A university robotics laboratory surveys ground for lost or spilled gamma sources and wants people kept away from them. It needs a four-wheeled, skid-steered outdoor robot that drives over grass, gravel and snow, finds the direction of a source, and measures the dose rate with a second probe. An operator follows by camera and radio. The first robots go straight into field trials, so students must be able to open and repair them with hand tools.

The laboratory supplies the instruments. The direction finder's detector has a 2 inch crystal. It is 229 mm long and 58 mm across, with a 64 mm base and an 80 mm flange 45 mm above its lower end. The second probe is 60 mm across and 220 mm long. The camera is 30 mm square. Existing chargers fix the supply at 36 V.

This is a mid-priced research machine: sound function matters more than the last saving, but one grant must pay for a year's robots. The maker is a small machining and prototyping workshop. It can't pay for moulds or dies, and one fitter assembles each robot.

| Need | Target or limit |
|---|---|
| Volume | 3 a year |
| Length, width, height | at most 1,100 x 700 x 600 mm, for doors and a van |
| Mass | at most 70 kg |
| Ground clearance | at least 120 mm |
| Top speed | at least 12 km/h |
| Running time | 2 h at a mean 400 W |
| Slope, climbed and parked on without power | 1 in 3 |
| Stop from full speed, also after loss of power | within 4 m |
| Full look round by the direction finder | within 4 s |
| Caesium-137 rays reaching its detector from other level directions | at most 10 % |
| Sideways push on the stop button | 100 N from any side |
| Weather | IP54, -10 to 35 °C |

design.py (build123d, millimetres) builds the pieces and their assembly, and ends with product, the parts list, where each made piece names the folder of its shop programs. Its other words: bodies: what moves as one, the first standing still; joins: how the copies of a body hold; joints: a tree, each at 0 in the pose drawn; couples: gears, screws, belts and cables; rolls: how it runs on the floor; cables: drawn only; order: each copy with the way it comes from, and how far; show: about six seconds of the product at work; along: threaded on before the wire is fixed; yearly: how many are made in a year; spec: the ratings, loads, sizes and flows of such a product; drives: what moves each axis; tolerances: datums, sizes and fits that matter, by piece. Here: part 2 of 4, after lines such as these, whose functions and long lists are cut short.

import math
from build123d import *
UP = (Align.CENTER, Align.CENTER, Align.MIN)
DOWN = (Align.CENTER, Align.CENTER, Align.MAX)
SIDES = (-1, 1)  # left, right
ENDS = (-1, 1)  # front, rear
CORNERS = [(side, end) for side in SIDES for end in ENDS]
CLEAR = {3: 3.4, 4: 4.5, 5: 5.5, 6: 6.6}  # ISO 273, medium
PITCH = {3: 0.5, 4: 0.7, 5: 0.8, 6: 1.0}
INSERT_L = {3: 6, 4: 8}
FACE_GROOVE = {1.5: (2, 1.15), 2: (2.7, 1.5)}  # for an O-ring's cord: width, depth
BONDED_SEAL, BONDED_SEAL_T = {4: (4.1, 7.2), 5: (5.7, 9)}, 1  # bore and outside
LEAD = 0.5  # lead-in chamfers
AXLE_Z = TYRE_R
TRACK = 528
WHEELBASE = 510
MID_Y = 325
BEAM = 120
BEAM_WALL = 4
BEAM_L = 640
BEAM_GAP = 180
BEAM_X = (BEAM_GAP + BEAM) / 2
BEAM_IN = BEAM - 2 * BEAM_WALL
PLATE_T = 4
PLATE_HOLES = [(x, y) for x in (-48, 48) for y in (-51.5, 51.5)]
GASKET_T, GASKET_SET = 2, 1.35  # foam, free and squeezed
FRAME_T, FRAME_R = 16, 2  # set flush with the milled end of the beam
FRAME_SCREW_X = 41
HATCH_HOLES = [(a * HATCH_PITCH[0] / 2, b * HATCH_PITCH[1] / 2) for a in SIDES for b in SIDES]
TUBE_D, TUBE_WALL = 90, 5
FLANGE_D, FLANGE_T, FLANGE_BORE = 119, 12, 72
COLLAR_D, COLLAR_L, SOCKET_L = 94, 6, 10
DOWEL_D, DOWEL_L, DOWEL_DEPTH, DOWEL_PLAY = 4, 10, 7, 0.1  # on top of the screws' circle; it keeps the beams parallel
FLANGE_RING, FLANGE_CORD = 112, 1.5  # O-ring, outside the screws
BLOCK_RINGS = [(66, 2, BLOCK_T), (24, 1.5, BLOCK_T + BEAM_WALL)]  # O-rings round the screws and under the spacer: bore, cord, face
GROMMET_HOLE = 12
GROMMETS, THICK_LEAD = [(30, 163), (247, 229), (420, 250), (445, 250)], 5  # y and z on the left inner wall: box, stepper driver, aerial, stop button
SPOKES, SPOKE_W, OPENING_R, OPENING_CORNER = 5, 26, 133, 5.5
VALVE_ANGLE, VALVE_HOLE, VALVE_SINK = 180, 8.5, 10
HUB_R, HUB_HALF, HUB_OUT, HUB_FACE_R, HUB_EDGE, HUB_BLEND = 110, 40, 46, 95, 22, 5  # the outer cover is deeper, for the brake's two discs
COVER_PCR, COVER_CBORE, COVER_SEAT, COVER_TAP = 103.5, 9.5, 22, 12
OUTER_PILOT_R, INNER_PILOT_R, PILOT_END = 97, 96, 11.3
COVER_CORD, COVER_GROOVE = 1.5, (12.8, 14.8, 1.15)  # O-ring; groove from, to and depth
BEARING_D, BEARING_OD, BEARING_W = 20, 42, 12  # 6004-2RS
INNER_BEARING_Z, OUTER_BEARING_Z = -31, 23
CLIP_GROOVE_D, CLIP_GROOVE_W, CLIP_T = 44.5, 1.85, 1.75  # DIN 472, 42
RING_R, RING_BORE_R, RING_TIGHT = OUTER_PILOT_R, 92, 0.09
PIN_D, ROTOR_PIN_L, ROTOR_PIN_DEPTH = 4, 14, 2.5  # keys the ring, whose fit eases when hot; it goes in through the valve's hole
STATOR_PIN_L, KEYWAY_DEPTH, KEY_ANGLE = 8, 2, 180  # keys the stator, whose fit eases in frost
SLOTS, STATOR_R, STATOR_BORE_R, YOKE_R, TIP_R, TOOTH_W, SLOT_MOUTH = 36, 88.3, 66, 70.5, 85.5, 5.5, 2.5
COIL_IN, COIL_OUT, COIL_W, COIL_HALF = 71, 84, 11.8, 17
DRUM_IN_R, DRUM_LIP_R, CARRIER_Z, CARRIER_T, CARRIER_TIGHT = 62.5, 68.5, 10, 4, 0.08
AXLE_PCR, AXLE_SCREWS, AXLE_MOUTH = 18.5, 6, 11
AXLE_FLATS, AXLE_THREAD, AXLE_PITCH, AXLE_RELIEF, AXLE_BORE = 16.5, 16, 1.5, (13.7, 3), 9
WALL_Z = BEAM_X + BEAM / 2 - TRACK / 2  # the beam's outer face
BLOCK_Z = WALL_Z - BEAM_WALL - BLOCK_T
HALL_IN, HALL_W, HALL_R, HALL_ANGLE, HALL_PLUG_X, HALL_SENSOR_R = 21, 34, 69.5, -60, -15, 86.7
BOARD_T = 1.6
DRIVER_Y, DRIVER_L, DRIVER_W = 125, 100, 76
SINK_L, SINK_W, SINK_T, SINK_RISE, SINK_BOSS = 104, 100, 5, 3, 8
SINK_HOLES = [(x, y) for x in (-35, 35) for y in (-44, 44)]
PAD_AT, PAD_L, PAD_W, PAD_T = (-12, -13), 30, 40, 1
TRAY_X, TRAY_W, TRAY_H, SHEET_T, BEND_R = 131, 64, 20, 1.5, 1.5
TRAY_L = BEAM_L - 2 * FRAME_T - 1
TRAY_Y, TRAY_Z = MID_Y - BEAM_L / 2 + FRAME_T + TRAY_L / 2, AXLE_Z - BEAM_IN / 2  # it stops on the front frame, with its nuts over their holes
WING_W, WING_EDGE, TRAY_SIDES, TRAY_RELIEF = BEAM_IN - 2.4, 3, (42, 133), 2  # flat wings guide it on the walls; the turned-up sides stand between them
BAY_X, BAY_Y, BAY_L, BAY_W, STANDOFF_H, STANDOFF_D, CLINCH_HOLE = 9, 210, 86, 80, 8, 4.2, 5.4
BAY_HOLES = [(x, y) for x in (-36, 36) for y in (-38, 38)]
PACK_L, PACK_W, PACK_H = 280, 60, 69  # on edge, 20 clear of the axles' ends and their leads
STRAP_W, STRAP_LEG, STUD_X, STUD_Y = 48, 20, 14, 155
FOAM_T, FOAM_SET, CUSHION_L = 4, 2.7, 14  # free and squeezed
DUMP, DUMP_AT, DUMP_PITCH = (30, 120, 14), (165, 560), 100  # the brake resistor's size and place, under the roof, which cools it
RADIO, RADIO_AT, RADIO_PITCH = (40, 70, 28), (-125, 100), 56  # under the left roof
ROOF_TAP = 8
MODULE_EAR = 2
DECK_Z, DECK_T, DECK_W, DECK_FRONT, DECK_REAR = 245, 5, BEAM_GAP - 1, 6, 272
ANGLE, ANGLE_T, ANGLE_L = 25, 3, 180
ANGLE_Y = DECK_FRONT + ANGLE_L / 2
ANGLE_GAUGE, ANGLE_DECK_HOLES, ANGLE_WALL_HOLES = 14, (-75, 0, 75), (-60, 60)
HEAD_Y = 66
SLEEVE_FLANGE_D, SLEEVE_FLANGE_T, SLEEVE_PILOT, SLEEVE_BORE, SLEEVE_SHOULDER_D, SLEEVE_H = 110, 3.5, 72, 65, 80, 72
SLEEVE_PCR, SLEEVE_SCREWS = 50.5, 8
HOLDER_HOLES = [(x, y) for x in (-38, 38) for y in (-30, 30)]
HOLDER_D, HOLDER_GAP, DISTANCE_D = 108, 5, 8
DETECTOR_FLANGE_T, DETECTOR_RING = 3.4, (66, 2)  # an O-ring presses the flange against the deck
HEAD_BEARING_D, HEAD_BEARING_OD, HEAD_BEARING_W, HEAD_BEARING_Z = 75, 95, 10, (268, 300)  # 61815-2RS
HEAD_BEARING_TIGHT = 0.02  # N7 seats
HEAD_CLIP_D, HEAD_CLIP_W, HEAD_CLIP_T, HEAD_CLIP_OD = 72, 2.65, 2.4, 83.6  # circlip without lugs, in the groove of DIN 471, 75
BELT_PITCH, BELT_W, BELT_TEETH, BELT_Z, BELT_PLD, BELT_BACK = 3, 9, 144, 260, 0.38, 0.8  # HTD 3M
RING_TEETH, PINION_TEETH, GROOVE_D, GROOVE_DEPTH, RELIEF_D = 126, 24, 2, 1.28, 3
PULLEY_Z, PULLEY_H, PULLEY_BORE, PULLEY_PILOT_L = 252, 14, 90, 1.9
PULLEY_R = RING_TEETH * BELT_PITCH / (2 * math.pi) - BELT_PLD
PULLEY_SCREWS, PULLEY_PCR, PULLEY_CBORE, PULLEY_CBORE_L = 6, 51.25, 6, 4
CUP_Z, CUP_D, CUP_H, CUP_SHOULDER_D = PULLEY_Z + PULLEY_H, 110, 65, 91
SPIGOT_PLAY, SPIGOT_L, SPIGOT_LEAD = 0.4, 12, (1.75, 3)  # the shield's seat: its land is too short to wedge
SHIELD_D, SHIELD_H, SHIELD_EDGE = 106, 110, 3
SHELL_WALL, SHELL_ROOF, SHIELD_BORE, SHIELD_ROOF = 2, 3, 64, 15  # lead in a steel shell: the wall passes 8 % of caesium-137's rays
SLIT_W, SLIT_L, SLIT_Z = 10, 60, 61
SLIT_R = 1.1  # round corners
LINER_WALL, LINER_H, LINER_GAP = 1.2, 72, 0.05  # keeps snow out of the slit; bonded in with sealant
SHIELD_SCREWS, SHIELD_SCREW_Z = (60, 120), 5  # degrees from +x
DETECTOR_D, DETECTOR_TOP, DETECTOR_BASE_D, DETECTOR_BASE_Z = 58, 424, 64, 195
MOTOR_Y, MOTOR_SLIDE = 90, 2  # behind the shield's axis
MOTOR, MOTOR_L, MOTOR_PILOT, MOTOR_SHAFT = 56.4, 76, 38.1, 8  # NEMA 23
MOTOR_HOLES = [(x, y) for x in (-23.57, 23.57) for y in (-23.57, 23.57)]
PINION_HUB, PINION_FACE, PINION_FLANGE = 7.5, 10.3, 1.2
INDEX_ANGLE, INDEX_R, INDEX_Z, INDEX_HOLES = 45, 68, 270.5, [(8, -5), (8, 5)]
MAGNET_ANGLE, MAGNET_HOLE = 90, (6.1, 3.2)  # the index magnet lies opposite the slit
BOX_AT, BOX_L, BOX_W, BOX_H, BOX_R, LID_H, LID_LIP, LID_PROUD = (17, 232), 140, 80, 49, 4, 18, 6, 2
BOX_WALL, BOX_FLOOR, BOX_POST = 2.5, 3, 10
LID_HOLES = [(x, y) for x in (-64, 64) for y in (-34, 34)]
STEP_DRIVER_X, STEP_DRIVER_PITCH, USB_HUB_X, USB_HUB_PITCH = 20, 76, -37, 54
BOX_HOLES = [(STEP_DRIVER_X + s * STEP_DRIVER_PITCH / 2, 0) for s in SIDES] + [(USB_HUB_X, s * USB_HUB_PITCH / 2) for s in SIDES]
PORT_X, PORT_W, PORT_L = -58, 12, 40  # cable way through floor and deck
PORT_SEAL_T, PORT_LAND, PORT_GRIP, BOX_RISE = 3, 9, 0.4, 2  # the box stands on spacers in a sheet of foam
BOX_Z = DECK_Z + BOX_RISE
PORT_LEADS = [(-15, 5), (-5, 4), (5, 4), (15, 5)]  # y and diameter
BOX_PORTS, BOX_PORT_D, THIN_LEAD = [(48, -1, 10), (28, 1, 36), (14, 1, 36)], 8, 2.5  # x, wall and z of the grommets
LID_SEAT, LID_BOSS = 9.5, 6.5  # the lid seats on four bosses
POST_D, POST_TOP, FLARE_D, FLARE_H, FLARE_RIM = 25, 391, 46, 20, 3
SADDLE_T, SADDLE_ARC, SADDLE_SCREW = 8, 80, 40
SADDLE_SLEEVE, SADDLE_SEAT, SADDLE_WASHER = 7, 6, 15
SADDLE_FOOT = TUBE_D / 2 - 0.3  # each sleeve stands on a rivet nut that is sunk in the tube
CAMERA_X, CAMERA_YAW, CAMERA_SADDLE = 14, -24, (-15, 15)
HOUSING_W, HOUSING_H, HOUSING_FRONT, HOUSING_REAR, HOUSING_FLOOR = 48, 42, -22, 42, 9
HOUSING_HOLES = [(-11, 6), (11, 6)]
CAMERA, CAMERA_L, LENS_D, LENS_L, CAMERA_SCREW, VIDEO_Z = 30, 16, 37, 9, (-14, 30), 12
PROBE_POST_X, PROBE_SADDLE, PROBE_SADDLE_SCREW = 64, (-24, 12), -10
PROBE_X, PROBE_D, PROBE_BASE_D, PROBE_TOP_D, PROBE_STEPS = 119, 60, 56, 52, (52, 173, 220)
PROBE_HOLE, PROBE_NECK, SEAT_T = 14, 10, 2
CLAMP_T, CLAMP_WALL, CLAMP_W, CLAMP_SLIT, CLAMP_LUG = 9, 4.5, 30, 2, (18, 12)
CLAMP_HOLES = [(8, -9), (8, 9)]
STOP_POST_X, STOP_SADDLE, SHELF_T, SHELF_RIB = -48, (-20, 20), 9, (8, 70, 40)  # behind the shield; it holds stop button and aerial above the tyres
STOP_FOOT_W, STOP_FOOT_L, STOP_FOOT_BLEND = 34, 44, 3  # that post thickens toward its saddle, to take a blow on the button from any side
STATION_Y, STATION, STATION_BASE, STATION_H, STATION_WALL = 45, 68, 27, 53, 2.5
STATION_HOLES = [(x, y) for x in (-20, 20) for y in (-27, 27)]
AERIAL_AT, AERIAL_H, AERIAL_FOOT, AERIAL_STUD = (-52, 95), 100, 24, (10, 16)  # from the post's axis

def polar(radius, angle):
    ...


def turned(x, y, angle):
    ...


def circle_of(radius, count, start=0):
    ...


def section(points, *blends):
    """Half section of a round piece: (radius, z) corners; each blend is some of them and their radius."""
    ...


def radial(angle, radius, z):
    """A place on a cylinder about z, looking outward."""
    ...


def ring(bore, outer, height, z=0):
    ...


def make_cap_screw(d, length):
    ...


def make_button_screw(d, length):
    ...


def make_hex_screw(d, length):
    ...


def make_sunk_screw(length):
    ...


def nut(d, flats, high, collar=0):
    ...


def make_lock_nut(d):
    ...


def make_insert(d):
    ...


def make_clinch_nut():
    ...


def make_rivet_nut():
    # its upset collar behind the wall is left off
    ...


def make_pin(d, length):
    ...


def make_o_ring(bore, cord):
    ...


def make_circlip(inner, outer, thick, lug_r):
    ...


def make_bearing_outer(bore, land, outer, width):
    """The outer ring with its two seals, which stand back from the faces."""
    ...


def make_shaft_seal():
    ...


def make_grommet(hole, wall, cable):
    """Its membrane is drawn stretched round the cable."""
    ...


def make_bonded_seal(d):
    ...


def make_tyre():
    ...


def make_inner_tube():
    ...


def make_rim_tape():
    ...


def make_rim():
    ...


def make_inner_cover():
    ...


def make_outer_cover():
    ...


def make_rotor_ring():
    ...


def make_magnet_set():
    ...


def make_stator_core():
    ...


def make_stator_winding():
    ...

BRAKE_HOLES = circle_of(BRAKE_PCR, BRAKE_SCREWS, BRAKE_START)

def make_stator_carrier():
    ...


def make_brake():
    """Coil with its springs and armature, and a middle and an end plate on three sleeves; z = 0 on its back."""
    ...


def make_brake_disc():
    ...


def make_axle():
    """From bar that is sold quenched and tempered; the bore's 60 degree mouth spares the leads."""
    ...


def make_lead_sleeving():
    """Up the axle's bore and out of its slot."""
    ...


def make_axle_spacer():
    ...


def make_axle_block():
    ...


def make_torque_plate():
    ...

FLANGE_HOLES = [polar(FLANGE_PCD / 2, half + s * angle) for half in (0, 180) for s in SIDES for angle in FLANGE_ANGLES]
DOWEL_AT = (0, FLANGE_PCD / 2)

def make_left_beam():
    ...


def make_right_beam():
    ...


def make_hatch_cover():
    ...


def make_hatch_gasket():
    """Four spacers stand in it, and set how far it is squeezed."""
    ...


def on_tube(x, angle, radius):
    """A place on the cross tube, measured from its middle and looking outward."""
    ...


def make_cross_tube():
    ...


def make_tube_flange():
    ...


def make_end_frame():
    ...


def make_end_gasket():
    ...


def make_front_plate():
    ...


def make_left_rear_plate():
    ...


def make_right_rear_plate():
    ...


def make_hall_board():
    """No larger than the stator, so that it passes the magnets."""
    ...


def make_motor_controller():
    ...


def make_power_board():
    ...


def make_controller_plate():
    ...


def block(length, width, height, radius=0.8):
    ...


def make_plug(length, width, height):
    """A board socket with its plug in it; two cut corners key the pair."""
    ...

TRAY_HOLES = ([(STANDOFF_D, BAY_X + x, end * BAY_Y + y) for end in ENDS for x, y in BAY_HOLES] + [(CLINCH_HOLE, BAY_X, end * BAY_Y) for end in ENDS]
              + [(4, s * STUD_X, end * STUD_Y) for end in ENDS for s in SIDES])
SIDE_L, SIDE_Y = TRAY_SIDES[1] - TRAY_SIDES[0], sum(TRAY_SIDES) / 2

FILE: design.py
def tray_floor():
    """All that stays flat; +x points to the outer wall."""
    middle, outer = TRAY_SIDES[0] - TRAY_RELIEF, TRAY_SIDES[1] + TRAY_RELIEF
    with BuildSketch() as floor:
        with Locations((BEAM_X - TRAY_X, 0)):
            Rectangle(WING_W, 2 * middle)
            with GridLocations(0, TRAY_L / 2 + outer, 1, 2):
                Rectangle(WING_W, TRAY_L / 2 - outer)
        chamfer(floor.vertices(), WING_EDGE)
        Rectangle(TRAY_W - 2 * (BEND_R + 2 * SHEET_T), TRAY_L)
        for d, x, y in TRAY_HOLES:
            with Locations((x, y)):
                Circle(d / 2, mode=Mode.SUBTRACT)
    return floor.sketch


def make_tray():
    floor = tray_floor()
    with BuildPart() as tray:
        extrude(floor, amount=SHEET_T)
        with BuildSketch(*[Plane.XZ.offset(end * SIDE_Y) for end in ENDS]) as channel:
            Rectangle(TRAY_W, TRAY_H, align=(Align.CENTER, Align.MIN))
            fillet(channel.vertices().group_by(Axis.Y)[0], BEND_R + SHEET_T)
            with Locations((0, SHEET_T)):
                RectangleRounded(TRAY_W - 2 * SHEET_T, 2 * TRAY_H, BEND_R, align=(Align.CENTER, Align.MIN), mode=Mode.SUBTRACT)
        extrude(amount=SIDE_L / 2, both=True)
    return tray.part


STRAP_Y, STRAP_H = PACK_L / 2 + FOAM_SET, PACK_H + FOAM_SET
STRAP_HOLE_X = STUD_Y - STRAP_Y


def make_battery_clamp():
    """A Z: its upright stands on x = 0; upright and top each press a cushion on the pack."""
    top, outer = STRAP_H + SHEET_T, BEND_R + SHEET_T
    with BuildPart() as clamp:
        with BuildSketch(Plane.XZ):
            with BuildLine():
                FilletPolyline((STRAP_LEG, 0), (0, 0), (0, top / 2), radius=outer)
                FilletPolyline((0, top / 2), (0, STRAP_H), (-STRAP_LEG, STRAP_H), radius=BEND_R)
                Line((-STRAP_LEG, STRAP_H), (-STRAP_LEG, top))
                FilletPolyline((-STRAP_LEG, top), (SHEET_T, top), (SHEET_T, top / 2), radius=outer)
                FilletPolyline((SHEET_T, top / 2), (SHEET_T, SHEET_T), (STRAP_LEG, SHEET_T), radius=BEND_R)
                Line((STRAP_LEG, SHEET_T), (STRAP_LEG, 0))
            make_face()
        extrude(amount=STRAP_W / 2, both=True)
        with Locations(*[(STRAP_HOLE_X, s * STUD_X) for s in SIDES]):
            Hole(CLEAR[4] / 2)
    return clamp.part


def make_battery_cushion():
    return block(CUSHION_L, STRAP_W, FOAM_T)


def make_battery():
    with BuildPart() as pack:
        Box(PACK_W, PACK_L, PACK_H, align=UP)
        fillet(pack.edges(), 3)
    return pack.part


def make_bay_module(height):
    """A cased unit on a base plate with the bay's four holes; fins on top."""
    with BuildPart() as unit:
        with BuildSketch():
            RectangleRounded(BAY_W, BAY_L, 3)
            with Locations(*BAY_HOLES):
                Circle(CLEAR[3] / 2, mode=Mode.SUBTRACT)
        extrude(amount=MODULE_EAR)
        Box(BAY_W - 18, BAY_L - 20, height, align=UP)
        with Locations((0, 0, height)):
            with GridLocations(7, 0, 8, 1):
                Box(3.5, BAY_L, 4, align=DOWN, mode=Mode.SUBTRACT)
    return unit.part


def make_eared_module(length, width, height, pitch):
    with BuildPart() as unit:
        with BuildSketch():
            RectangleRounded(pitch + 10, width, 2)
            with GridLocations(pitch, 0, 2, 1):
                Circle(CLEAR[4] / 2, mode=Mode.SUBTRACT)
        extrude(amount=MODULE_EAR)
        Box(length, width, height, align=UP)
    return unit.part


def make_roof_unit(size, pitch):
    """A case that hangs from z = 0 by two threads."""
    with BuildPart() as unit:
        with BuildSketch():
            RectangleRounded(*size[:2], 3)
        extrude(amount=-size[2])
        with GridLocations(0, pitch, 1, 2):
            Hole(2, ROOF_TAP)
    return unit.part


def make_aerial():
    stud, foot = AERIAL_STUD[0] / 2, AERIAL_FOOT / 2 - 2
    with BuildPart() as aerial:
        revolve(section([(0, -AERIAL_STUD[1]), (stud, -AERIAL_STUD[1]), (stud, 0), (foot, 0), (foot, 10), (5, 18), (4, AERIAL_H - 2), (2.5, AERIAL_H), (0, AERIAL_H)]), Axis.Z)
    return aerial.part


def make_switch_body():
    """22 mm control unit: collar in front of the panel, threaded barrel through it."""
    with BuildPart() as body:
        revolve(section([(0, -18), (7.4, -18), (8, -16.5), (8, -15.5), (7.5, -15.5), (7.5, -13), (11, -13), (11, 0), (14.75, 0), (14.75, 10), (13.75, 11), (9.1, 11), (9.1, 5), (0, 5)]), Axis.Z)
    return body.part


def make_switch_contacts():
    with BuildPart() as contacts:
        with BuildSketch(Plane.XY.offset(-13)):
            RectangleRounded(29.5, 29.5, 2)
        extrude(amount=-6)
        revolve(section([(0, -13), (7.55, -13), (7.55, -15.45), (8.05, -15.45), (8.05, -18.1), (0, -18.1)]), Axis.Z, mode=Mode.SUBTRACT)
        revolve(section([(8.8, -13), (10.5, -13), (10.5, -18.1), (8.8, -18.1)]), Axis.Z, mode=Mode.SUBTRACT)  # leaves the catch free to spring
        with Locations((0, 0, -19)):
            with GridLocations(10, 0, 2, 1):
                Box(9.7, 38, 28, align=DOWN)
    return contacts.part


STATION_ENTRY = Location((0, STATION / 2, STATION_BASE / 2), (-90, 0, 0))


def station_half(height):
    """Half of the stop button's case, open toward +z."""
    with BuildPart() as case:
        with BuildSketch():
            RectangleRounded(STATION, STATION, 5)
        extrude(amount=height)
        with BuildSketch(Plane.XY.offset(STATION_WALL)):
            RectangleRounded(STATION - 2 * STATION_WALL, STATION - 2 * STATION_WALL, 3.5)
        extrude(amount=height, mode=Mode.SUBTRACT)
    return case.part


def make_stop_base():
    case = station_half(STATION_BASE)
    with BuildPart() as base:
        add(case)
        with Locations(*STATION_HOLES):
            Hole(CLEAR[4] / 2)
        with Locations(STATION_ENTRY):
            Cylinder(12, 8, align=DOWN)
            Hole(10, 8)
    return base.part


def make_stop_button():
    """The case's lid, with the collar and the contact blocks."""
    case = station_half(STATION_H - STATION_BASE)
    with BuildPart() as lid:
        with Locations(Location((0, 0, STATION_H), (180, 0, 0))):
            add(case)
        fillet(lid.edges().group_by(Axis.Z)[-1], 2)
        with Locations((0, 0, STATION_H)):
            Cylinder(14.75, 11, align=UP)
            Box(30, 38, 42, align=DOWN)
        with Locations((0, 0, STATION_H + 11)):
            Hole(9.1, 6)
    return lid.part


def make_stop_head():
    with BuildPart() as head:
        with Locations((0, 0, STATION_H + 20)):
            Cylinder(20, 19, align=UP)
        fillet(head.edges().group_by(Axis.Z)[-1], 9.5)
        with Locations((0, 0, STATION_H + 10.2)):
            Cylinder(9.02, 10, align=UP)
    return head.part


GLAND_L = 22


def make_gland():
    with BuildPart() as gland:
        with BuildSketch():
            RegularPolygon(12, 6, major_radius=False)
        extrude(amount=5)
        revolve(section([(0, -8), (10, -8), (10, 0), (11, 0), (11, GLAND_L - 4), (7, GLAND_L), (0, GLAND_L)]), Axis.Z)
        Hole(THICK_LEAD / 2)
    return gland.part


def make_switch_knob():
    with BuildPart() as handle:
        with Locations((0, 0, 5)):
            Cylinder(9.02, 9, align=UP)
        with BuildSketch(Plane.XY.offset(12)):
            SlotOverall(28, 7, rotation=90)
        extrude(amount=14)
    return handle.part


def make_charge_socket():
    with BuildPart() as socket:
        revolve(section([(0, -20), (8, -20), (8, 0), (11, 0), (11, 9), (10, 10), (0, 10)]), Axis.Z)  # with its cap on
    return socket.part


# ================================================================ deck and detector head
INDEX_SCREWS = [turned(INDEX_R + x, y, INDEX_ANGLE) for x, y in INDEX_HOLES]
DECK_PORT = (BOX_AT[0] + PORT_X, BOX_AT[1] - HEAD_Y)
SLEEVE_HOLES = circle_of(SLEEVE_PCR, SLEEVE_SCREWS, 180 / SLEEVE_SCREWS)
DECK_TAPS = (SLEEVE_HOLES + HOLDER_HOLES + [(s * (BEAM_GAP / 2 - ANGLE_GAUGE), ANGLE_Y + y - HEAD_Y) for s in SIDES for y in ANGLE_DECK_HOLES]
             + [(BOX_AT[0] + x, BOX_AT[1] + y - HEAD_Y) for x, y in BOX_HOLES])


def make_deck():
    """The origin lies on the underside, on the shield's axis."""
    with BuildPart() as deck:
        with BuildSketch():
            with Locations((0, DECK_FRONT - HEAD_Y)):
                RectangleRounded(DECK_W, DECK_REAR - DECK_FRONT, 2, align=(Align.CENTER, Align.MIN))
            Circle(SLEEVE_PILOT / 2 + 0.15, mode=Mode.SUBTRACT)
            with Locations((0, MOTOR_Y)):
                SlotCenterToCenter(2 * MOTOR_SLIDE, MOTOR_PILOT + 0.4, rotation=90, mode=Mode.SUBTRACT)
                with Locations(*MOTOR_HOLES):
                    SlotCenterToCenter(2 * MOTOR_SLIDE, 5, rotation=90, mode=Mode.SUBTRACT)
            with Locations(DECK_PORT):
                SlotOverall(PORT_L, PORT_W, rotation=90, mode=Mode.SUBTRACT)
        extrude(amount=DECK_T)
        with Locations(*DECK_TAPS):
            Hole(2)
        with Locations(*INDEX_SCREWS):
            Hole(1.5)
    return deck.part


def make_deck_angle():
    """The corner lies on the z axis; the deck rests on the x leg, the y leg lies on the beam."""
    with BuildPart() as angle:
        with BuildSketch():
            Polygon((0, 0), (ANGLE, 0), (ANGLE, ANGLE_T), (ANGLE_T, ANGLE_T), (ANGLE_T, ANGLE), (0, ANGLE), align=None)
        extrude(amount=ANGLE_L / 2, both=True)
        with Locations(*[Location((ANGLE_GAUGE, 0, z), (90, 0, 0)) for z in ANGLE_DECK_HOLES]):
            Hole(CLEAR[4] / 2)
        with Locations(*[Location((0, ANGLE_GAUGE, z), (0, 90, 0)) for z in ANGLE_WALL_HOLES]):
            Hole(CLEAR[5] / 2)
    return angle.part


def sleeve_outline():
    """z = 0 on the deck."""
    seat, pilot = HEAD_BEARING_D / 2 - 0.01, SLEEVE_PILOT / 2
    shoulder, groove = HEAD_BEARING_Z[0] - DECK_Z, HEAD_BEARING_Z[1] + HEAD_BEARING_W - DECK_Z
    return [(SLEEVE_BORE / 2, 0.5 - DECK_T), (pilot - LEAD, 0.5 - DECK_T), (pilot, 1 - DECK_T), (pilot, 0), (SLEEVE_FLANGE_D / 2, 0), (SLEEVE_FLANGE_D / 2, SLEEVE_FLANGE_T),
            (SLEEVE_SHOULDER_D / 2, SLEEVE_FLANGE_T), (SLEEVE_SHOULDER_D / 2, shoulder), (seat, shoulder), (seat, groove), (HEAD_CLIP_D / 2, groove),
            (HEAD_CLIP_D / 2, groove + HEAD_CLIP_W), (seat, groove + HEAD_CLIP_W), (seat, SLEEVE_H - LEAD), (seat - LEAD, SLEEVE_H), (SLEEVE_BORE / 2, SLEEVE_H)]


def make_detector_sleeve():
    with BuildPart() as sleeve:
        revolve(section(sleeve_outline()), Axis.Z)
        with Locations(*SLEEVE_HOLES, *HOLDER_HOLES):  # the last four make room for the tips of the detector's screws
            Hole(CLEAR[4] / 2)
    return sleeve.part


def make_detector_plate():
    with BuildPart() as plate:
        with BuildSketch():
            Circle(HOLDER_D / 2)
            Circle(DETECTOR_BASE_D / 2 + 0.2, mode=Mode.SUBTRACT)
        extrude(amount=DECK_T)
        with Locations(*HOLDER_HOLES):
            Hole(CLEAR[4] / 2)
    return plate.part


def make_detector():
    """Crystal, z = 0 where its flange meets the deck."""
    under = DECK_Z - DECK_T
    base, top = DETECTOR_BASE_Z - under, DETECTOR_TOP - under
    with BuildPart() as detector:
        revolve(section([(0, base - 8), (6, base - 8), (6, base), (DETECTOR_BASE_D / 2 - 1, base), (DETECTOR_BASE_D / 2, base + 1), (DETECTOR_BASE_D / 2, -DETECTOR_FLANGE_T),
                         (40, -DETECTOR_FLANGE_T), (40, 0), (DETECTOR_BASE_D / 2, 0), (DETECTOR_BASE_D / 2, 20), (DETECTOR_D / 2, 23), (DETECTOR_D / 2, top - 1),
                         (DETECTOR_D / 2 - 1, top), (0, top)]), Axis.Z)
    return detector.part


def make_detector_plug():
    with BuildPart() as plug:
        revolve(section([(6, 0), (7.5, 0), (7.5, -15), (4, -17), (4, -21), (3, -25), (0, -25), (0, -6), (6, -6)]), Axis.Z)
        with BuildSketch(Plane.XY.offset(-7)):
            RegularPolygon(8, 6, major_radius=False)
        extrude(amount=-7)
    return plug.part


def pulley_outline(tip):
    pilot, top = HEAD_BEARING_OD / 2 - 0.04, PULLEY_H + PULLEY_PILOT_L
    return [(PULLEY_BORE / 2, 0), (tip, 0), (tip, PULLEY_H), (pilot, PULLEY_H), (pilot, top - LEAD), (pilot - LEAD, top), (PULLEY_BORE / 2, top)]


GROOVE_R, RELIEF_R = PULLEY_R - GROOVE_DEPTH + GROOVE_D / 2, PULLEY_R + 1


def make_toothed_ring():
    with BuildPart() as pulley:
        revolve(section(pulley_outline(PULLEY_R)), Axis.Z)
        with PolarLocations(GROOVE_R, RING_TEETH, 90):
            Hole(GROOVE_D / 2)
        with PolarLocations(RELIEF_R, RING_TEETH, 90):  # eases the tips for the belt
            Hole(RELIEF_D / 2)
        with Locations(*[Location((x, y, 0), (180, 0, 0)) for x, y in circle_of(PULLEY_PCR, PULLEY_SCREWS)]):
            CounterBoreHole(CLEAR[3] / 2, PULLEY_CBORE / 2, PULLEY_CBORE_L)
    return pulley.part


SPIGOT_D = SHIELD_D - 2 * SHELL_WALL - SPIGOT_PLAY


def cup_outline():
    seat, stop = (HEAD_BEARING_OD - HEAD_BEARING_TIGHT) / 2, HEAD_BEARING_Z[1] + HEAD_BEARING_W - CUP_Z
    spigot, top = SPIGOT_D / 2, CUP_H + SPIGOT_L
    return [(seat + LEAD, 0), (CUP_D / 2, 0), (CUP_D / 2, CUP_H - LEAD), (CUP_D / 2 - LEAD, CUP_H), (spigot, CUP_H), (spigot, top - SPIGOT_LEAD[1]),
            (spigot - SPIGOT_LEAD[0], top), (CUP_SHOULDER_D / 2, top), (CUP_SHOULDER_D / 2, stop), (seat, stop), (seat, LEAD)]


CUP_TAP, CUP_DRILL = 8, 11


def make_shield_cup():
    with BuildPart() as cup:
        revolve(section(cup_outline()), Axis.Z)
        with PolarLocations(PULLEY_PCR, PULLEY_SCREWS):
            Cylinder(1.5, CUP_TAP, align=UP, mode=Mode.SUBTRACT)
            Cylinder((3 - PITCH[3]) / 2, CUP_DRILL, align=UP, mode=Mode.SUBTRACT)
        with Locations(*[radial(angle, CUP_D / 2, CUP_H + SHIELD_SCREW_Z) for angle in SHIELD_SCREWS]):
            Hole(2, 12)
        with Locations(radial(MAGNET_ANGLE, CUP_D / 2, INDEX_Z - CUP_Z)):
            Hole(MAGNET_HOLE[0] / 2, MAGNET_HOLE[1])
    return cup.part


SPACER_L = HEAD_BEARING_Z[1] - HEAD_BEARING_Z[0] - HEAD_BEARING_W
OUTER_SPACER, INNER_SPACER = (PULLEY_BORE, HEAD_BEARING_OD - 0.1), (HEAD_BEARING_D + 0.1, SLEEVE_SHOULDER_D)  # bore and outside


def make_outer_spacer():
    return ring(*OUTER_SPACER, SPACER_L)


def make_inner_spacer():
    return ring(*INNER_SPACER, SPACER_L)


def shield_outline():
    inside, roof = SHIELD_D / 2 - SHELL_WALL, SHIELD_H - SHELL_ROOF
    return [(inside + LEAD, 0), (SHIELD_D / 2, 0), (SHIELD_D / 2, SHIELD_H - SHIELD_EDGE), (SHIELD_D / 2 - SHIELD_EDGE, SHIELD_H), (0, SHIELD_H), (0, roof), (inside, roof), (inside, LEAD)]


def slit():
    with BuildSketch(Plane.XZ) as window:
        with Locations((0, SLIT_Z)):
            RectangleRounded(SLIT_W, SLIT_L, SLIT_R)
    return window.sketch


def make_shield():
    """The shell that carries the lead, and keeps hands off it."""
    window = slit()
    with BuildPart() as shield:
        revolve(section(shield_outline()), Axis.Z)
        extrude(window, amount=SHIELD_D, mode=Mode.SUBTRACT)
        with Locations(*[radial(angle, SHIELD_D / 2, SHIELD_SCREW_Z) for angle in SHIELD_SCREWS]):
            Hole(CLEAR[4] / 2, 2 * SHELL_WALL)
    return shield.part


def make_shield_lead():
    """Poured into the tinned shell, round a core that forms bore and slit."""
    window, outside, foot, roof = slit(), SHIELD_D / 2 - SHELL_WALL, SPIGOT_L + 0.5, SHIELD_H - SHIELD_ROOF
    with BuildPart() as filling:
        revolve(section([(SHIELD_BORE / 2 + 2, foot), (outside, foot), (outside, SHIELD_H - SHELL_ROOF), (0, SHIELD_H - SHELL_ROOF), (0, roof), (SHIELD_BORE / 2, roof),
                         (SHIELD_BORE / 2, foot + 4)]), Axis.Z)
        extrude(window, amount=SHIELD_D, mode=Mode.SUBTRACT)
    return filling.part


def make_slit_liner():
    outside = SHIELD_BORE - 2 * LINER_GAP
    return ring(outside - 2 * LINER_WALL, outside, LINER_H)


def motor_length(top, tall):
    """A length of the stepper's body behind its flange, with room for the screw heads."""
    with BuildPart() as body:
        with BuildSketch(Plane.XY.offset(top)):
            Rectangle(MOTOR, MOTOR)
            with Locations(*MOTOR_HOLES):
                Circle(4.8, mode=Mode.SUBTRACT)
            with PolarLocations(MOTOR * 0.77, 4, 45):
                Rectangle(20, 9.6, mode=Mode.SUBTRACT)
        extrude(amount=-tall)
    return body.part


def make_stepper():
    body = motor_length(-5, MOTOR_L - 5)
    with BuildPart() as motor:
        Box(MOTOR, MOTOR, 5, align=DOWN)
        chamfer(motor.edges().filter_by(Axis.Z), 4)
        with Locations(*MOTOR_HOLES):
            Hole(2.55)
        add(body)
        Cylinder(MOTOR_PILOT / 2, 1.6, align=UP)
        with Locations((0, 0, 1.6)):
            Hole(MOTOR_SHAFT / 2 + 0.05, 16)
    return motor.part


def make_stepper_shaft():
    with BuildPart() as shaft:
        with Locations((0, 0, 21)):
            Cylinder(MOTOR_SHAFT / 2, 35.2, align=DOWN)
        with Locations((MOTOR_SHAFT - 0.5, 0, 21)):
            Box(MOTOR_SHAFT, MOTOR_SHAFT, 15, align=DOWN, mode=Mode.SUBTRACT)
    return shaft.part


def make_pinion():
    tip, teeth = PINION_TEETH * BELT_PITCH / (2 * math.pi) - BELT_PLD, PINION_HUB + PINION_FLANGE
    with BuildPart() as pinion:
        with BuildSketch(Plane.XY.offset(teeth)):
            Circle(tip)
            with PolarLocations(tip - GROOVE_DEPTH + GROOVE_D / 2, PINION_TEETH, 90):
                Circle(GROOVE_D / 2, mode=Mode.SUBTRACT)
        extrude(amount=PINION_FACE)
        Cylinder(8, PINION_HUB, align=UP)
        with Locations((0, 0, PINION_HUB), (0, 0, teeth + PINION_FACE)):
            Cylinder(13, PINION_FLANGE, align=UP)
        Hole(MOTOR_SHAFT / 2)
        with Locations(radial(0, 8, PINION_HUB / 2)):
            Hole(2, 6)
    return pinion.part


def make_belt():
    """Round the toothed ring at the origin and the pinion at +y."""
    big, small = (n * BELT_PITCH / (2 * math.pi) for n in (RING_TEETH, PINION_TEETH))
    lean = math.asin((big - small) / MOTOR_Y)
    wrap, run = big * (math.pi / 2 + lean), MOTOR_Y * math.cos(lean)

    def at(s, h):  # s along the pitch line from the ring's front, h outside it
        if s < wrap:
            return (big + h) * math.sin(s / big), -(big + h) * math.cos(s / big)
        if s < wrap + run:
            return (big + h) * math.cos(lean) - (s - wrap) * math.sin(lean), (big + h) * math.sin(lean) + (s - wrap) * math.cos(lean)
        turn = lean + (s - wrap - run) / small
        return (small + h) * math.cos(turn), MOTOR_Y + (small + h) * math.sin(turn)

    half = wrap + run + small * (math.pi / 2 - lean)
    tooth = [(-0.9, 0), (-0.55, 0.95), (0.55, 0.95), (0.9, 0)]
    inside = [at(s, -BELT_PLD - deep) for k in range(BELT_TEETH // 2 + 1) for u, deep in tooth if 0 < (s := k * 2 * half / BELT_TEETH + u) < half]
    a, b = at(wrap, BELT_BACK), at(wrap + run, BELT_BACK)
    with BuildPart() as belt:
        with BuildSketch():
            with BuildLine():
                ThreePointArc((-a[0], a[1]), at(0, BELT_BACK), a)
                Line(a, b)
                ThreePointArc(b, at(half, BELT_BACK), (-b[0], b[1]))
                Line((-b[0], b[1]), (-a[0], a[1]))
            make_face()
            Polygon(*inside, *[(-x, y) for x, y in inside[::-1]], align=None, mode=Mode.SUBTRACT)
        extrude(amount=BELT_W / 2, both=True)
    return belt.part


def make_index_sensor():
    """A finger that reaches over the belt toward -x."""
    top = INDEX_Z + 2.5 - DECK_Z
    with BuildPart() as sensor:
        with BuildSketch(Plane.XZ):
            Polygon((-3, 0), (3, 0), (3, top), (-10, top), (-10, top - 5), (-3, top - 5), align=None)
        extrude(amount=4, both=True)
        with Locations((6, 0, 0)):
            Box(12, 18, 3, align=UP)
        with Locations(*INDEX_HOLES):
            Hole(CLEAR[3] / 2)
    return sensor.part


# ================================================================ box, posts, camera, second probe
def box_room():
    with BuildSketch() as room:
        RectangleRounded(BOX_L - 2 * BOX_WALL, BOX_W - 2 * BOX_WALL, 2)
        with Locations(*LID_HOLES):
            RectangleRounded(BOX_POST, BOX_POST, 3, mode=Mode.SUBTRACT)
    return room.sketch


BOX_PORT_PLACES = [Location((x, s * BOX_W / 2, z), (-s * 90, 0, 0)) for x, s, z in BOX_PORTS]


def make_box():
    room = box_room()
    with BuildPart() as box:
        with BuildSketch():
            RectangleRounded(BOX_L, BOX_W, BOX_R)
        extrude(amount=BOX_H)
        with BuildSketch(Plane.XY.offset(BOX_FLOOR)):
            add(room)
        extrude(amount=BOX_H, mode=Mode.SUBTRACT)
        with Locations(*[(x, y, BOX_H) for x, y in LID_HOLES]):
            Hole(2, INSERT_L[3] + 2)
        with Locations(*BOX_HOLES):
            Hole(CLEAR[4] / 2)
        with BuildSketch():
            with Locations((PORT_X, 0)):
                SlotOverall(PORT_L, PORT_W, rotation=90)
        extrude(amount=BOX_FLOOR, mode=Mode.SUBTRACT)
        with Locations(*BOX_PORT_PLACES):
            Hole(BOX_PORT_D / 2, BOX_WALL + 1)
    return box.part


def make_cable_seal():
    """Squeezed under the box, across its slot and round its screws; a knife slits it from the side to each lead."""
    with BuildPart() as seal:
        with BuildSketch():
            with Locations((-BOX_L / 2, 0)):
                RectangleRounded(BOX_L / 2 + USB_HUB_X + PORT_LAND, USB_HUB_PITCH + 2 * PORT_LAND, BOX_R, align=(Align.MIN, Align.CENTER))
            with Locations((STEP_DRIVER_X, 0)):
                SlotCenterToCenter(STEP_DRIVER_PITCH, 2 * PORT_LAND)
            with Locations((USB_HUB_X, 0)):
                Rectangle(STEP_DRIVER_X - USB_HUB_X, 2 * PORT_LAND, align=(Align.MIN, Align.CENTER))
            with Locations(*BOX_HOLES):
                Circle(DISTANCE_D / 2, mode=Mode.SUBTRACT)
            for y, d in PORT_LEADS:
                with Locations((PORT_X, y)):
                    Circle(d / 2 - PORT_GRIP, mode=Mode.SUBTRACT)
        extrude(amount=PORT_SEAL_T)
    return seal.part


def make_lid_gasket():
    room = box_room()
    with BuildPart() as gasket:
        with BuildSketch():
            RectangleRounded(BOX_L, BOX_W, BOX_R)
            add(room, mode=Mode.SUBTRACT)
        extrude(amount=GASKET_T)
        with Locations(*LID_HOLES):
            Hole(LID_BOSS / 2)
    return gasket.part


def make_box_lid():
    """z = 0 on the gasket; the lip hangs round it."""
    room = box_room()
    with BuildPart() as lid:
        with BuildSketch():
            RectangleRounded(BOX_L, BOX_W, BOX_R)
        extrude(amount=LID_H)
        chamfer(lid.edges().group_by(Axis.Z)[-1], LEAD)
        with BuildSketch(Plane.XY.offset(LID_PROUD)):
            RectangleRounded(BOX_L + 2 * LID_PROUD, BOX_W + 2 * LID_PROUD, BOX_R + LID_PROUD)
        extrude(amount=-LID_LIP)
        with BuildSketch():
            RectangleRounded(BOX_L + 0.6, BOX_W + 0.6, BOX_R + 0.3)
        extrude(amount=-LID_LIP, mode=Mode.SUBTRACT)
        extrude(room, amount=LID_H - BOX_WALL, mode=Mode.SUBTRACT)
        with Locations(*LID_HOLES):
            Cylinder(LID_BOSS / 2, GASKET_SET, align=DOWN)
        with Locations(*[(x, y, LID_H) for x, y in LID_HOLES]):
            CounterBoreHole(CLEAR[3] / 2, 3.2, LID_H - LID_SEAT)
    return lid.part


def post(saddle, screw_x, inserts):
    """The origin lies on the cross tube's axis."""
    top, outer = POST_TOP - AXLE_Z, TUBE_D / 2 + SADDLE_T
    with BuildPart() as part:
        with BuildSketch(Plane.YZ.offset(saddle[0])):
            Circle(outer)
            Polygon((0, 0), polar(3 * outer, 90 - SADDLE_ARC), (0, 3 * outer), polar(3 * outer, 90 + SADDLE_ARC), align=None, mode=Mode.INTERSECT)
        extrude(amount=saddle[1] - saddle[0])
        revolve(section([(0, TUBE_D / 2 - 2), (POST_D / 2 - 1, TUBE_D / 2 - 2), (POST_D / 2, outer + 2), (POST_D / 2, top - FLARE_H), (FLARE_D / 2, top - FLARE_RIM),
                         (FLARE_D / 2, top), (0, top)]), Axis.Z)
        Cylinder(TUBE_D / 2, 2 * FLARE_D, rotation=(0, 90, 0), mode=Mode.SUBTRACT)
        with Locations(*[on_tube(screw_x, s * SADDLE_SCREW, outer) for s in SIDES]):
            CounterBoreHole(SADDLE_SLEEVE / 2 + 0.1, SADDLE_WASHER / 2 + 0.3, outer - SADDLE_FOOT - SADDLE_SEAT, SADDLE_T + 1)
        with Locations(*[(x, y, top) for x, y in inserts]):
            Hole(2.5, INSERT_L[4] + 2)
    return part.part


CAMERA_INSERTS = [turned(x, y, CAMERA_YAW) for x, y in HOUSING_HOLES]


def make_camera_post():
    return post(CAMERA_SADDLE, 0, CAMERA_INSERTS)


def make_probe_post():
    relief = BEAM_GAP / 2 - FLANGE_T - COLLAR_L - 4 - PROBE_POST_X  # over the flange's collar and its weld
    body = post(PROBE_SADDLE, PROBE_SADDLE_SCREW, CLAMP_HOLES)
    with BuildPart() as part:
        add(body)
        with BuildSketch(Plane.YZ.offset(relief)):
            Circle(COLLAR_D / 2 + 2)
        extrude(amount=FLARE_D, mode=Mode.SUBTRACT)
    return part.part


STATION_INSERTS = [(x, STATION_Y + y) for x, y in STATION_HOLES]

def make_stop_post():
    """It tapers from an oval foot; a shelf on a rib reaches back from its top."""
    body, top, (wide, reach, deep) = post(STOP_SADDLE, 0, STATION_INSERTS), POST_TOP - AXLE_Z, SHELF_RIB
    foot = TUBE_D / 2 + 1
    with BuildPart() as part:
        add(body)
        with BuildSketch(Plane.XY.offset(foot)):
            Ellipse(STOP_FOOT_W / 2, STOP_FOOT_L / 2)
        with BuildSketch(Plane.XY.offset(top - FLARE_H)):
            Circle(POST_D / 2)
        loft()
        fillet(part.edges(Select.NEW).filter_by_position(Axis.Z, foot, foot + SADDLE_T), STOP_FOOT_BLEND)
        with BuildSketch(Plane.XY.offset(top)):
            Circle(FLARE_D / 2)
            with Locations((0, STATION_Y)):
                RectangleRounded(STATION, STATION, 5)
            SlotArc(Edge.make_line((0, STATION_Y), AERIAL_AT), AERIAL_FOOT)
            with Locations(AERIAL_AT):
                Circle(AERIAL_STUD[0] / 2 + 0.25, mode=Mode.SUBTRACT)
            with Locations(*STATION_INSERTS):
                Circle(2.5, mode=Mode.SUBTRACT)
        extrude(amount=-SHELF_T)
        with BuildSketch(Plane.YZ):
            Polygon((0, top - SHELF_T), (0, top - SHELF_T - deep), (reach, top - SHELF_T), align=None)
        extrude(amount=wide / 2, both=True)
    return part.part


def make_camera_housing():
    half = HOUSING_H / 2
    with BuildPart() as housing:
        with BuildSketch(Plane.YZ):
            with Locations((HOUSING_FRONT, 0)):
                Rectangle(HOUSING_REAR - half - HOUSING_FRONT, HOUSING_H, align=(Align.MIN, Align.MIN))
            with Locations((HOUSING_REAR - half, half)):
                Circle(half)
        extrude(amount=HOUSING_W / 2, both=True)
        chamfer(housing.faces().filter_by(Axis.X).edges(), 2)
        with Locations((0, HOUSING_FRONT, half)):
            Box(CAMERA + 0.5, CAMERA_L, CAMERA + 0.5, align=(Align.CENTER, Align.MIN, Align.CENTER), mode=Mode.SUBTRACT)
            Cylinder(3, 4 * HOUSING_REAR, rotation=(90, 0, 0), mode=Mode.SUBTRACT)  # supply lead
        with BuildSketch(Plane.YZ):  # the video lead slides in from the front, with the camera
            with Locations((HOUSING_FRONT, VIDEO_Z)):
                SlotCenterToCenter(2 * (CAMERA_SCREW[0] - HOUSING_FRONT), THIN_LEAD + 1.5)
        extrude(amount=-HOUSING_W / 2, mode=Mode.SUBTRACT)
        with Locations(*[Location((s * HOUSING_W / 2, *CAMERA_SCREW), (0, s * 90, 0)) for s in SIDES]):
            CounterBoreHole(CLEAR[3] / 2, 3.1, 3, HOUSING_W / 2)
        with Locations(*[(x, y, HOUSING_H) for x, y in HOUSING_HOLES]):
            CounterBoreHole(CLEAR[4] / 2, 4, HOUSING_H - HOUSING_FLOOR)
    return housing.part


def make_camera():
    """Drawn in its housing's coordinates."""
    with BuildPart() as camera:
        with BuildSketch(Plane.XZ.offset(-HOUSING_FRONT)):
            with Locations((0, HOUSING_H / 2)):
                RectangleRounded(CAMERA, CAMERA, 2)
        extrude(amount=-CAMERA_L)
        with Locations(Location((0, HOUSING_FRONT, HOUSING_H / 2), (90, 0, 0))):
            Cylinder(LENS_D / 2, LENS_L, align=UP)
            with Locations((0, 0, LENS_L)):
                CounterBoreHole(LENS_D / 4, LENS_D / 2 - 3, 2, 3)
        with Locations(*[Location((s * CAMERA / 2, *CAMERA_SCREW), (0, s * 90, 0)) for s in SIDES]):
            Hole(1.5, 6)
    return camera.part


def make_probe():
    base, body, top = PROBE_STEPS
    with BuildPart() as probe:
        revolve(section([(0, -9), (PROBE_NECK / 2, -9), (PROBE_NECK / 2, 0), (PROBE_BASE_D / 2, 0), (PROBE_BASE_D / 2, base - 2), (PROBE_BASE_D / 2 - 1.5, base - 2), (PROBE_BASE_D / 2 - 1.5, base),
                         (PROBE_D / 2, base), (PROBE_D / 2, body), (PROBE_TOP_D / 2, body + 4), (PROBE_TOP_D / 2, top - 1), (PROBE_TOP_D / 2 - 1, top), (0, top)]), Axis.Z)
    return probe.part


def make_probe_seat():
    """Bonded to the beam; its bore is stretched round the probe's neck, and seals there."""
    return ring(PROBE_NECK - 1, PROBE_BASE_D, SEAT_T)


PINCH_Y = PROBE_D / 2 + CLAMP_WALL + CLAMP_LUG[1] / 2


def make_probe_clamp():
    """The origin lies on the probe's axis; a screw across the slit draws it shut."""
    reach = PROBE_X - PROBE_POST_X
    with BuildPart() as clamp:
        with BuildSketch():
            Circle(PROBE_D / 2 + CLAMP_WALL)
            Rectangle(reach, CLAMP_W, align=(Align.MAX, Align.CENTER))
            Rectangle(CLAMP_LUG[0], PINCH_Y + CLAMP_LUG[1] / 2, align=(Align.CENTER, Align.MIN))
            Circle(PROBE_D / 2, mode=Mode.SUBTRACT)
            Rectangle(CLAMP_SLIT, PROBE_D, align=(Align.CENTER, Align.MIN), mode=Mode.SUBTRACT)
        extrude(amount=CLAMP_T)
        with Locations(*[(x - reach, y) for x, y in CLAMP_HOLES]):
            Hole(CLEAR[4] / 2)
        with Locations(Location((0, PINCH_Y, CLAMP_T / 2), (0, 90, 0))):
            Hole(CLEAR[4] / 2)
    return clamp.part


# ================================================================ places
def frame_at(origin, x_dir, z_dir):
    return Plane(origin, x_dir=x_dir, z_dir=z_dir).location


FLIP = Location((0, 0, 0), (180, 0, 0))
WHEELS = [frame_at((side * TRACK / 2, MID_Y + end * WHEELBASE / 2, AXLE_Z), (0, -1, 0), (side, 0, 0)) for side, end in CORNERS]  # what turns
AXLES = [frame_at((side * TRACK / 2, MID_Y + end * WHEELBASE / 2, AXLE_Z), (0, -end, 0), (side, 0, 0)) for side, end in CORNERS]  # what stands still
HALLS = [axle * Rot(0, 0, HALL_ANGLE) * Pos(HALL_R, 0, -COIL_HALF - BOARD_T) for axle in AXLES]
SINKS = [frame_at((side * (BEAM_X + BEAM_IN / 2), MID_Y + end * DRIVER_Y, AXLE_Z), (0, -end, 0), (-side, 0, 0)) for side, end in CORNERS]
DRIVERS = [sink * Pos(0, 0, SINK_T + SINK_RISE) for sink in SINKS]
BEAM_ENDS = [frame_at((side * BEAM_X, MID_Y + end * BEAM_L / 2, AXLE_Z), (-end, 0, 0), (0, end, 0)) for side, end in CORNERS]
PLATES = [place * Pos(0, 0, GASKET_SET) for place in BEAM_ENDS]
PANELS = [PLATES[k] * Pos(0, 0, PLATE_T) for k in (1, 3)]  # outer faces of the left and right rear plate
FLANGES = [frame_at((side * BEAM_GAP / 2, MID_Y, AXLE_Z), (0, -side, 0), (-side, 0, 0)) for side in SIDES]
HATCHES = [frame_at((side * (BEAM_X + BEAM / 2), MID_Y, AXLE_Z), (0, 1, 0), (side, 0, 0)) for side in SIDES]
BRAKES = [axle * Pos(0, 0, CARRIER_Z + CARRIER_T) for axle in AXLES]
DUMPS = [Pos(side * DUMP_AT[0], DUMP_AT[1], AXLE_Z + BEAM_IN / 2) for side in SIDES]
MODEM = Pos(*RADIO_AT, AXLE_Z + BEAM_IN / 2)
TRAYS = [Pos(side * TRAY_X, TRAY_Y, TRAY_Z) for side in SIDES]
BAYS = [tray * Pos(side * BAY_X, end * BAY_Y, STANDOFF_H) for side, tray in zip(SIDES, TRAYS) for end in ENDS]  # computer, power board, converter, power board
STRAPS = [tray * Rot(0, 0, end * 90) * Pos(STRAP_Y, 0, SHEET_T) for tray in TRAYS for end in ENDS]
CUSHIONS = [Pos(CUSHION_L / 2 - STRAP_LEG, 0, STRAP_H - FOAM_T), Pos(0, 0, 4 + CUSHION_L / 2) * Rot(0, -90, 0)]  # under the top, and low on the upright
ANGLES = [frame_at((side * BEAM_GAP / 2, ANGLE_Y, DECK_Z - DECK_T), (-side, 0, 0), (0, -side, 0)) for side in SIDES]
HEAD = Pos(0, HEAD_Y, 0)
DECK = HEAD * Pos(0, 0, DECK_Z - DECK_T)
STEPPER = DECK * Pos(0, MOTOR_Y, 0)
PINION = HEAD * Pos(0, MOTOR_Y, BELT_Z - PINION_HUB - PINION_FLANGE - PINION_FACE / 2)
INDEX = HEAD * Rot(0, 0, INDEX_ANGLE) * Pos(INDEX_R, 0, DECK_Z)
BOX = Pos(*BOX_AT, BOX_Z)
LID = BOX * Pos(0, 0, BOX_H + GASKET_SET)
TUBE = Pos(0, MID_Y, AXLE_Z)
HOUSING = Pos(CAMERA_X, MID_Y, POST_TOP) * Rot(0, 0, CAMERA_YAW)
CLAMP = Pos(PROBE_X, MID_Y, POST_TOP)
STOP_STATION = Pos(STOP_POST_X, MID_Y + STATION_Y, POST_TOP)
AERIAL = Pos(STOP_POST_X + AERIAL_AT[0], MID_Y + AERIAL_AT[1], POST_TOP)
PROBE_Z = AXLE_Z + BEAM / 2 + SEAT_T

# where a screw passes a wall, a bonded seal lies under its head
FRAME_SEATS = [at * Pos(a * FRAME_SCREW_X, b * BEAM / 2, -FRAME_T / 2) * Rot(-b * 90, 0, 0) for at in BEAM_ENDS for b in SIDES for a in SIDES]
SINK_SEATS = [at * Pos(x, y, -BEAM_WALL) * FLIP for at in SINKS for x, y in SINK_HOLES]
TRAY_SEATS = [at * Pos(0, 0, -STANDOFF_H - BEAM_WALL) * FLIP for at in BAYS]
RADIO_SEATS = [MODEM * Pos(0, end * RADIO_PITCH / 2, BEAM_WALL) for end in ENDS]
DUMP_SEATS = [at * Pos(0, end * DUMP_PITCH / 2, BEAM_WALL) for at in DUMPS for end in ENDS]
HATCH_SEATS = [at * Pos(x, y, BOX_RISE + PLATE_T) for at in HATCHES for x, y in HATCH_HOLES]
ON_SEAL = Pos(0, 0, BONDED_SEAL_T)

if __name__ == "__main__":
    tyre, inner_tube, rim, inner_cover, outer_cover = make_tyre(), make_inner_tube(), make_rim(), make_inner_cover(), make_outer_cover()
    rotor_ring, magnets, core, winding, carrier = make_rotor_ring(), make_magnet_set(), make_stator_core(), make_stator_winding(), make_stator_carrier()
    axle, spacer, axle_block, torque_plate, axle_nut = make_axle(), make_axle_spacer(), make_axle_block(), make_torque_plate(), nut(AXLE_THREAD, 24, 8)
    wheel_outer, wheel_inner = make_bearing_outer(27.2, 35, BEARING_OD, BEARING_W), ring(BEARING_D, 27, BEARING_W)
    head_outer, head_inner = make_bearing_outer(81.2, 89.4, HEAD_BEARING_OD, HEAD_BEARING_W), ring(HEAD_BEARING_D, 81, HEAD_BEARING_W)
    bore_clip, seal = make_circlip(37.4, CLIP_GROOVE_D, CLIP_T, 18.2), make_shaft_seal()
    inner_o, outer_o, flange_o = make_o_ring(2 * INNER_PILOT_R - 2.5, COVER_CORD), make_o_ring(2 * OUTER_PILOT_R - 2.5, COVER_CORD), make_o_ring(FLANGE_RING, FLANGE_CORD)
    flange, end_frame, gasket, front_plate, angle = make_tube_flange(), make_end_frame(), make_end_gasket(), make_front_plate(), make_deck_angle()
    hall_board, controller, controller_plate, power_board = make_hall_board(), make_motor_controller(), make_controller_plate(), make_power_board()
    tray, battery, battery_clamp, pad = make_tray(), make_battery(), make_battery_clamp(), block(PAD_L, PAD_W, PAD_T, 3)
    socket, socket_nut, dump, hatch_cover, hatch_gasket = make_charge_socket(), nut(16, 19, 2.5), make_roof_unit(DUMP, DUMP_PITCH), make_hatch_cover(), make_hatch_gasket()
    brake, brake_disc, rim_tape, rivet_nut, dowel = make_brake(), make_brake_disc(), make_rim_tape(), make_rivet_nut(), make_pin(DOWEL_D, DOWEL_L)
    phase_plug, supply_plug, hall_plug, can_plug = make_plug(24, 12, 5.4), make_plug(24, 10.4, 5.4), make_plug(12, 14, 4.8), make_plug(12, 8, 4.8)
    sensor_plug, pack_plug, drive_plug, small_plug = make_plug(4.5, 14, 8), make_plug(16, 8, 24), make_plug(10.4, 5.4, 20), make_plug(5.8, 7.4, 10)
    pair_plug, run_plug, head_plug, dump_plug = make_plug(12, 6, 4.8), make_plug(4.5, 6, 10), make_plug(5.8, 9.9, 10), make_plug(5.4, 10.4, 20)
    m3x8, m3x10, m3x16, m4x8, m4x16 = (make_cap_screw(*size) for size in ((3, 8), (3, 10), (3, 16), (4, 8), (4, 16)))
    m4x10, m4x25, m5x10, m5x16 = (make_cap_screw(*size) for size in ((4, 10), (4, 25), (5, 10), (5, 16)))
    b4x8, b4x10, b4x12, b5x12, b5x16, b5x20, b6x16 = (make_button_screw(*size) for size in ((4, 8), (4, 10), (4, 12), (5, 12), (5, 16), (5, 20), (6, 16)))
    nut4, washer4, insert3, insert4 = make_lock_nut(4), ring(4.3, 9, 0.8), make_insert(3), make_insert(4)
    standoff, clinch, stud, distance = ring(3, STANDOFF_D, STANDOFF_H), make_clinch_nut(), make_pin(4, 10), ring(4.3, DISTANCE_D, HOLDER_GAP)
    rotor_pin, stator_pin, sleeve, big_washer = make_pin(PIN_D, ROTOR_PIN_L), make_pin(PIN_D, STATOR_PIN_L), ring(5.3, SADDLE_SLEEVE, SADDLE_SEAT), ring(5.3, SADDLE_WASHER, 1)
    seal4, seal5, cushion, box_grommet = make_bonded_seal(4), make_bonded_seal(5), make_battery_cushion(), make_grommet(BOX_PORT_D, BOX_WALL, THIN_LEAD)
    sleeving, box_spacer, sunk, short_sunk = make_lead_sleeving(), ring(4.3, DISTANCE_D, BOX_RISE), make_sunk_screw(12), make_sunk_screw(10)
    grommet, h4x12 = make_grommet(GROMMET_HOLE, BEAM_WALL, THICK_LEAD), make_hex_screw(4, 12)
    block_o, spacer_o = (make_o_ring(bore, cord) for bore, cord, _ in BLOCK_RINGS)
    bearing_z, edge = (INNER_BEARING_Z, OUTER_BEARING_Z), DRIVER_L / 2

    assembly = Compound(children=[
        Pos(-BEAM_X, MID_Y, AXLE_Z) * make_left_beam(),  # Left beam-1
        Pos(BEAM_X, MID_Y, AXLE_Z) * make_right_beam(),  # Right beam-1
        TUBE * make_cross_tube(),  # Cross tube-1
        *[at * flange for at in FLANGES],  # Tube flange
        *[at * Pos(0, 0, FACE_GROOVE[FLANGE_CORD][1] / 2) * flange_o for at in FLANGES],  # Flange O-ring
        *[at * Pos(*DOWEL_AT, -BEAM_WALL) * dowel for at in FLANGES],  # Flange dowel
        *[at * Pos(x, y, -BEAM_WALL) * FLIP * b5x16 for at in FLANGES for x, y in FLANGE_HOLES],  # Flange screw
        *[at * Pos(0, 0, (BOX_RISE - PORT_SEAL_T) / 2) * hatch_gasket for at in HATCHES],  # Hatch gasket
        *[at * Pos(x, y) * box_spacer for at in HATCHES for x, y in HATCH_HOLES],  # Hatch spacer
        *[at * Pos(0, 0, BOX_RISE) * hatch_cover for at in HATCHES],  # Hatch cover
        *[at * seal4 for at in HATCH_SEATS],  # Hatch screw seal
        *[at * ON_SEAL * h4x12 for at in HATCH_SEATS],  # Hatch screw
        *[at * end_frame for at in BEAM_ENDS],  # End frame
        *[at * seal5 for at in FRAME_SEATS],  # Frame screw seal
        *[at * ON_SEAL * b5x12 for at in FRAME_SEATS],  # Frame screw
        *[at * Pos(0, 0, (GASKET_SET - GASKET_T) / 2) * gasket for at in BEAM_ENDS],  # End gasket
        *[PLATES[k] * front_plate for k in (0, 2)],  # Front plate
        PLATES[1] * make_left_rear_plate(),  # Left rear plate-1
        PLATES[3] * make_right_rear_plate(),  # Right rear plate-1
        *[at * Pos(x, y, PLATE_T) * sunk for at in PLATES for x, y in PLATE_HOLES],  # Plate screw
        *[frame_at((-BEAM_GAP / 2, y, z), (0, 1, 0), (1, 0, 0)) * grommet for y, z in GROMMETS],  # Grommet

        *[at * tyre for at in WHEELS],  # Tyre
        *[at * inner_tube for at in WHEELS],  # Inner tube
        *[at * rim_tape for at in WHEELS],  # Rim tape
        *[at * rim for at in WHEELS],  # Rim
        *[at * rotor_ring for at in WHEELS],  # Rotor ring
        *[at * radial(VALVE_ANGLE, RING_R - ROTOR_PIN_DEPTH + 0.2, 0) * rotor_pin for at in WHEELS],  # Rotor pin
        *[at * magnets for at in WHEELS],  # Rotor magnet set
        *[at * FLIP * inner_cover for at in WHEELS],  # Inner hub cover
        *[at * outer_cover for at in WHEELS],  # Outer hub cover
        *[at * FLIP * Pos(0, 0, sum(COVER_GROOVE[:2]) / 2) * inner_o for at in WHEELS],  # Inner cover O-ring
        *[at * Pos(0, 0, sum(COVER_GROOVE[:2]) / 2) * outer_o for at in WHEELS],  # Outer cover O-ring
        *[at * turn * Pos(x, y, COVER_SEAT) * m5x16 for at in WHEELS for turn in (FLIP, Pos()) for x, y in circle_of(COVER_PCR, SPOKES)],  # Cover screw with thread lock
        *[at * Pos(0, 0, z) * wheel_outer for at in WHEELS for z in bearing_z],  # Wheel bearing outer ring
        *[at * Pos(0, 0, z) * wheel_inner for at in WHEELS for z in bearing_z],  # Wheel bearing inner ring
        *[at * Pos(0, 0, INNER_BEARING_Z + BEARING_W) * bore_clip for at in WHEELS],  # Bore circlip
        *[at * Pos(0, 0, 0.3 - HUB_HALF) * seal for at in WHEELS],  # Shaft seal
        *[at * axle for at in AXLES],  # Axle
        *[at * sleeving for at in AXLES],  # Lead sleeving
        *[at * carrier for at in AXLES],  # Stator carrier
        *[at * Pos(x, y, CARRIER_Z + CARRIER_T) * m5x10 for at in AXLES for x, y in circle_of(AXLE_PCR, AXLE_SCREWS)],  # Carrier screw with thread lock
        *[at * brake for at in BRAKES],  # Brake
        *[at * brake_disc for at in BRAKES],  # Brake disc pair
        *[at * Pos(x, y, -CARRIER_T) * FLIP * m4x10 for at in BRAKES for x, y in BRAKE_HOLES],  # Brake screw with thread lock
        *[at * radial(KEY_ANGLE, STATOR_BORE_R + KEYWAY_DEPTH - 0.2 - STATOR_PIN_L, 0) * stator_pin for at in AXLES],  # Stator pin
        *[at * core for at in AXLES],  # Motor stator
        *[at * winding for at in AXLES],  # Motor winding
        *[at * hall_board for at in HALLS],  # Hall sensor board
        *[at * Pos(HALL_PLUG_X, 0, BOARD_T) * sensor_plug for at in HALLS],  # Sensor plug
        *[at * Pos(0, 0, WALL_Z) * spacer for at in AXLES],  # Axle spacer
        *[at * Pos(0, 0, BLOCK_Z) * axle_block for at in AXLES],  # Axle block
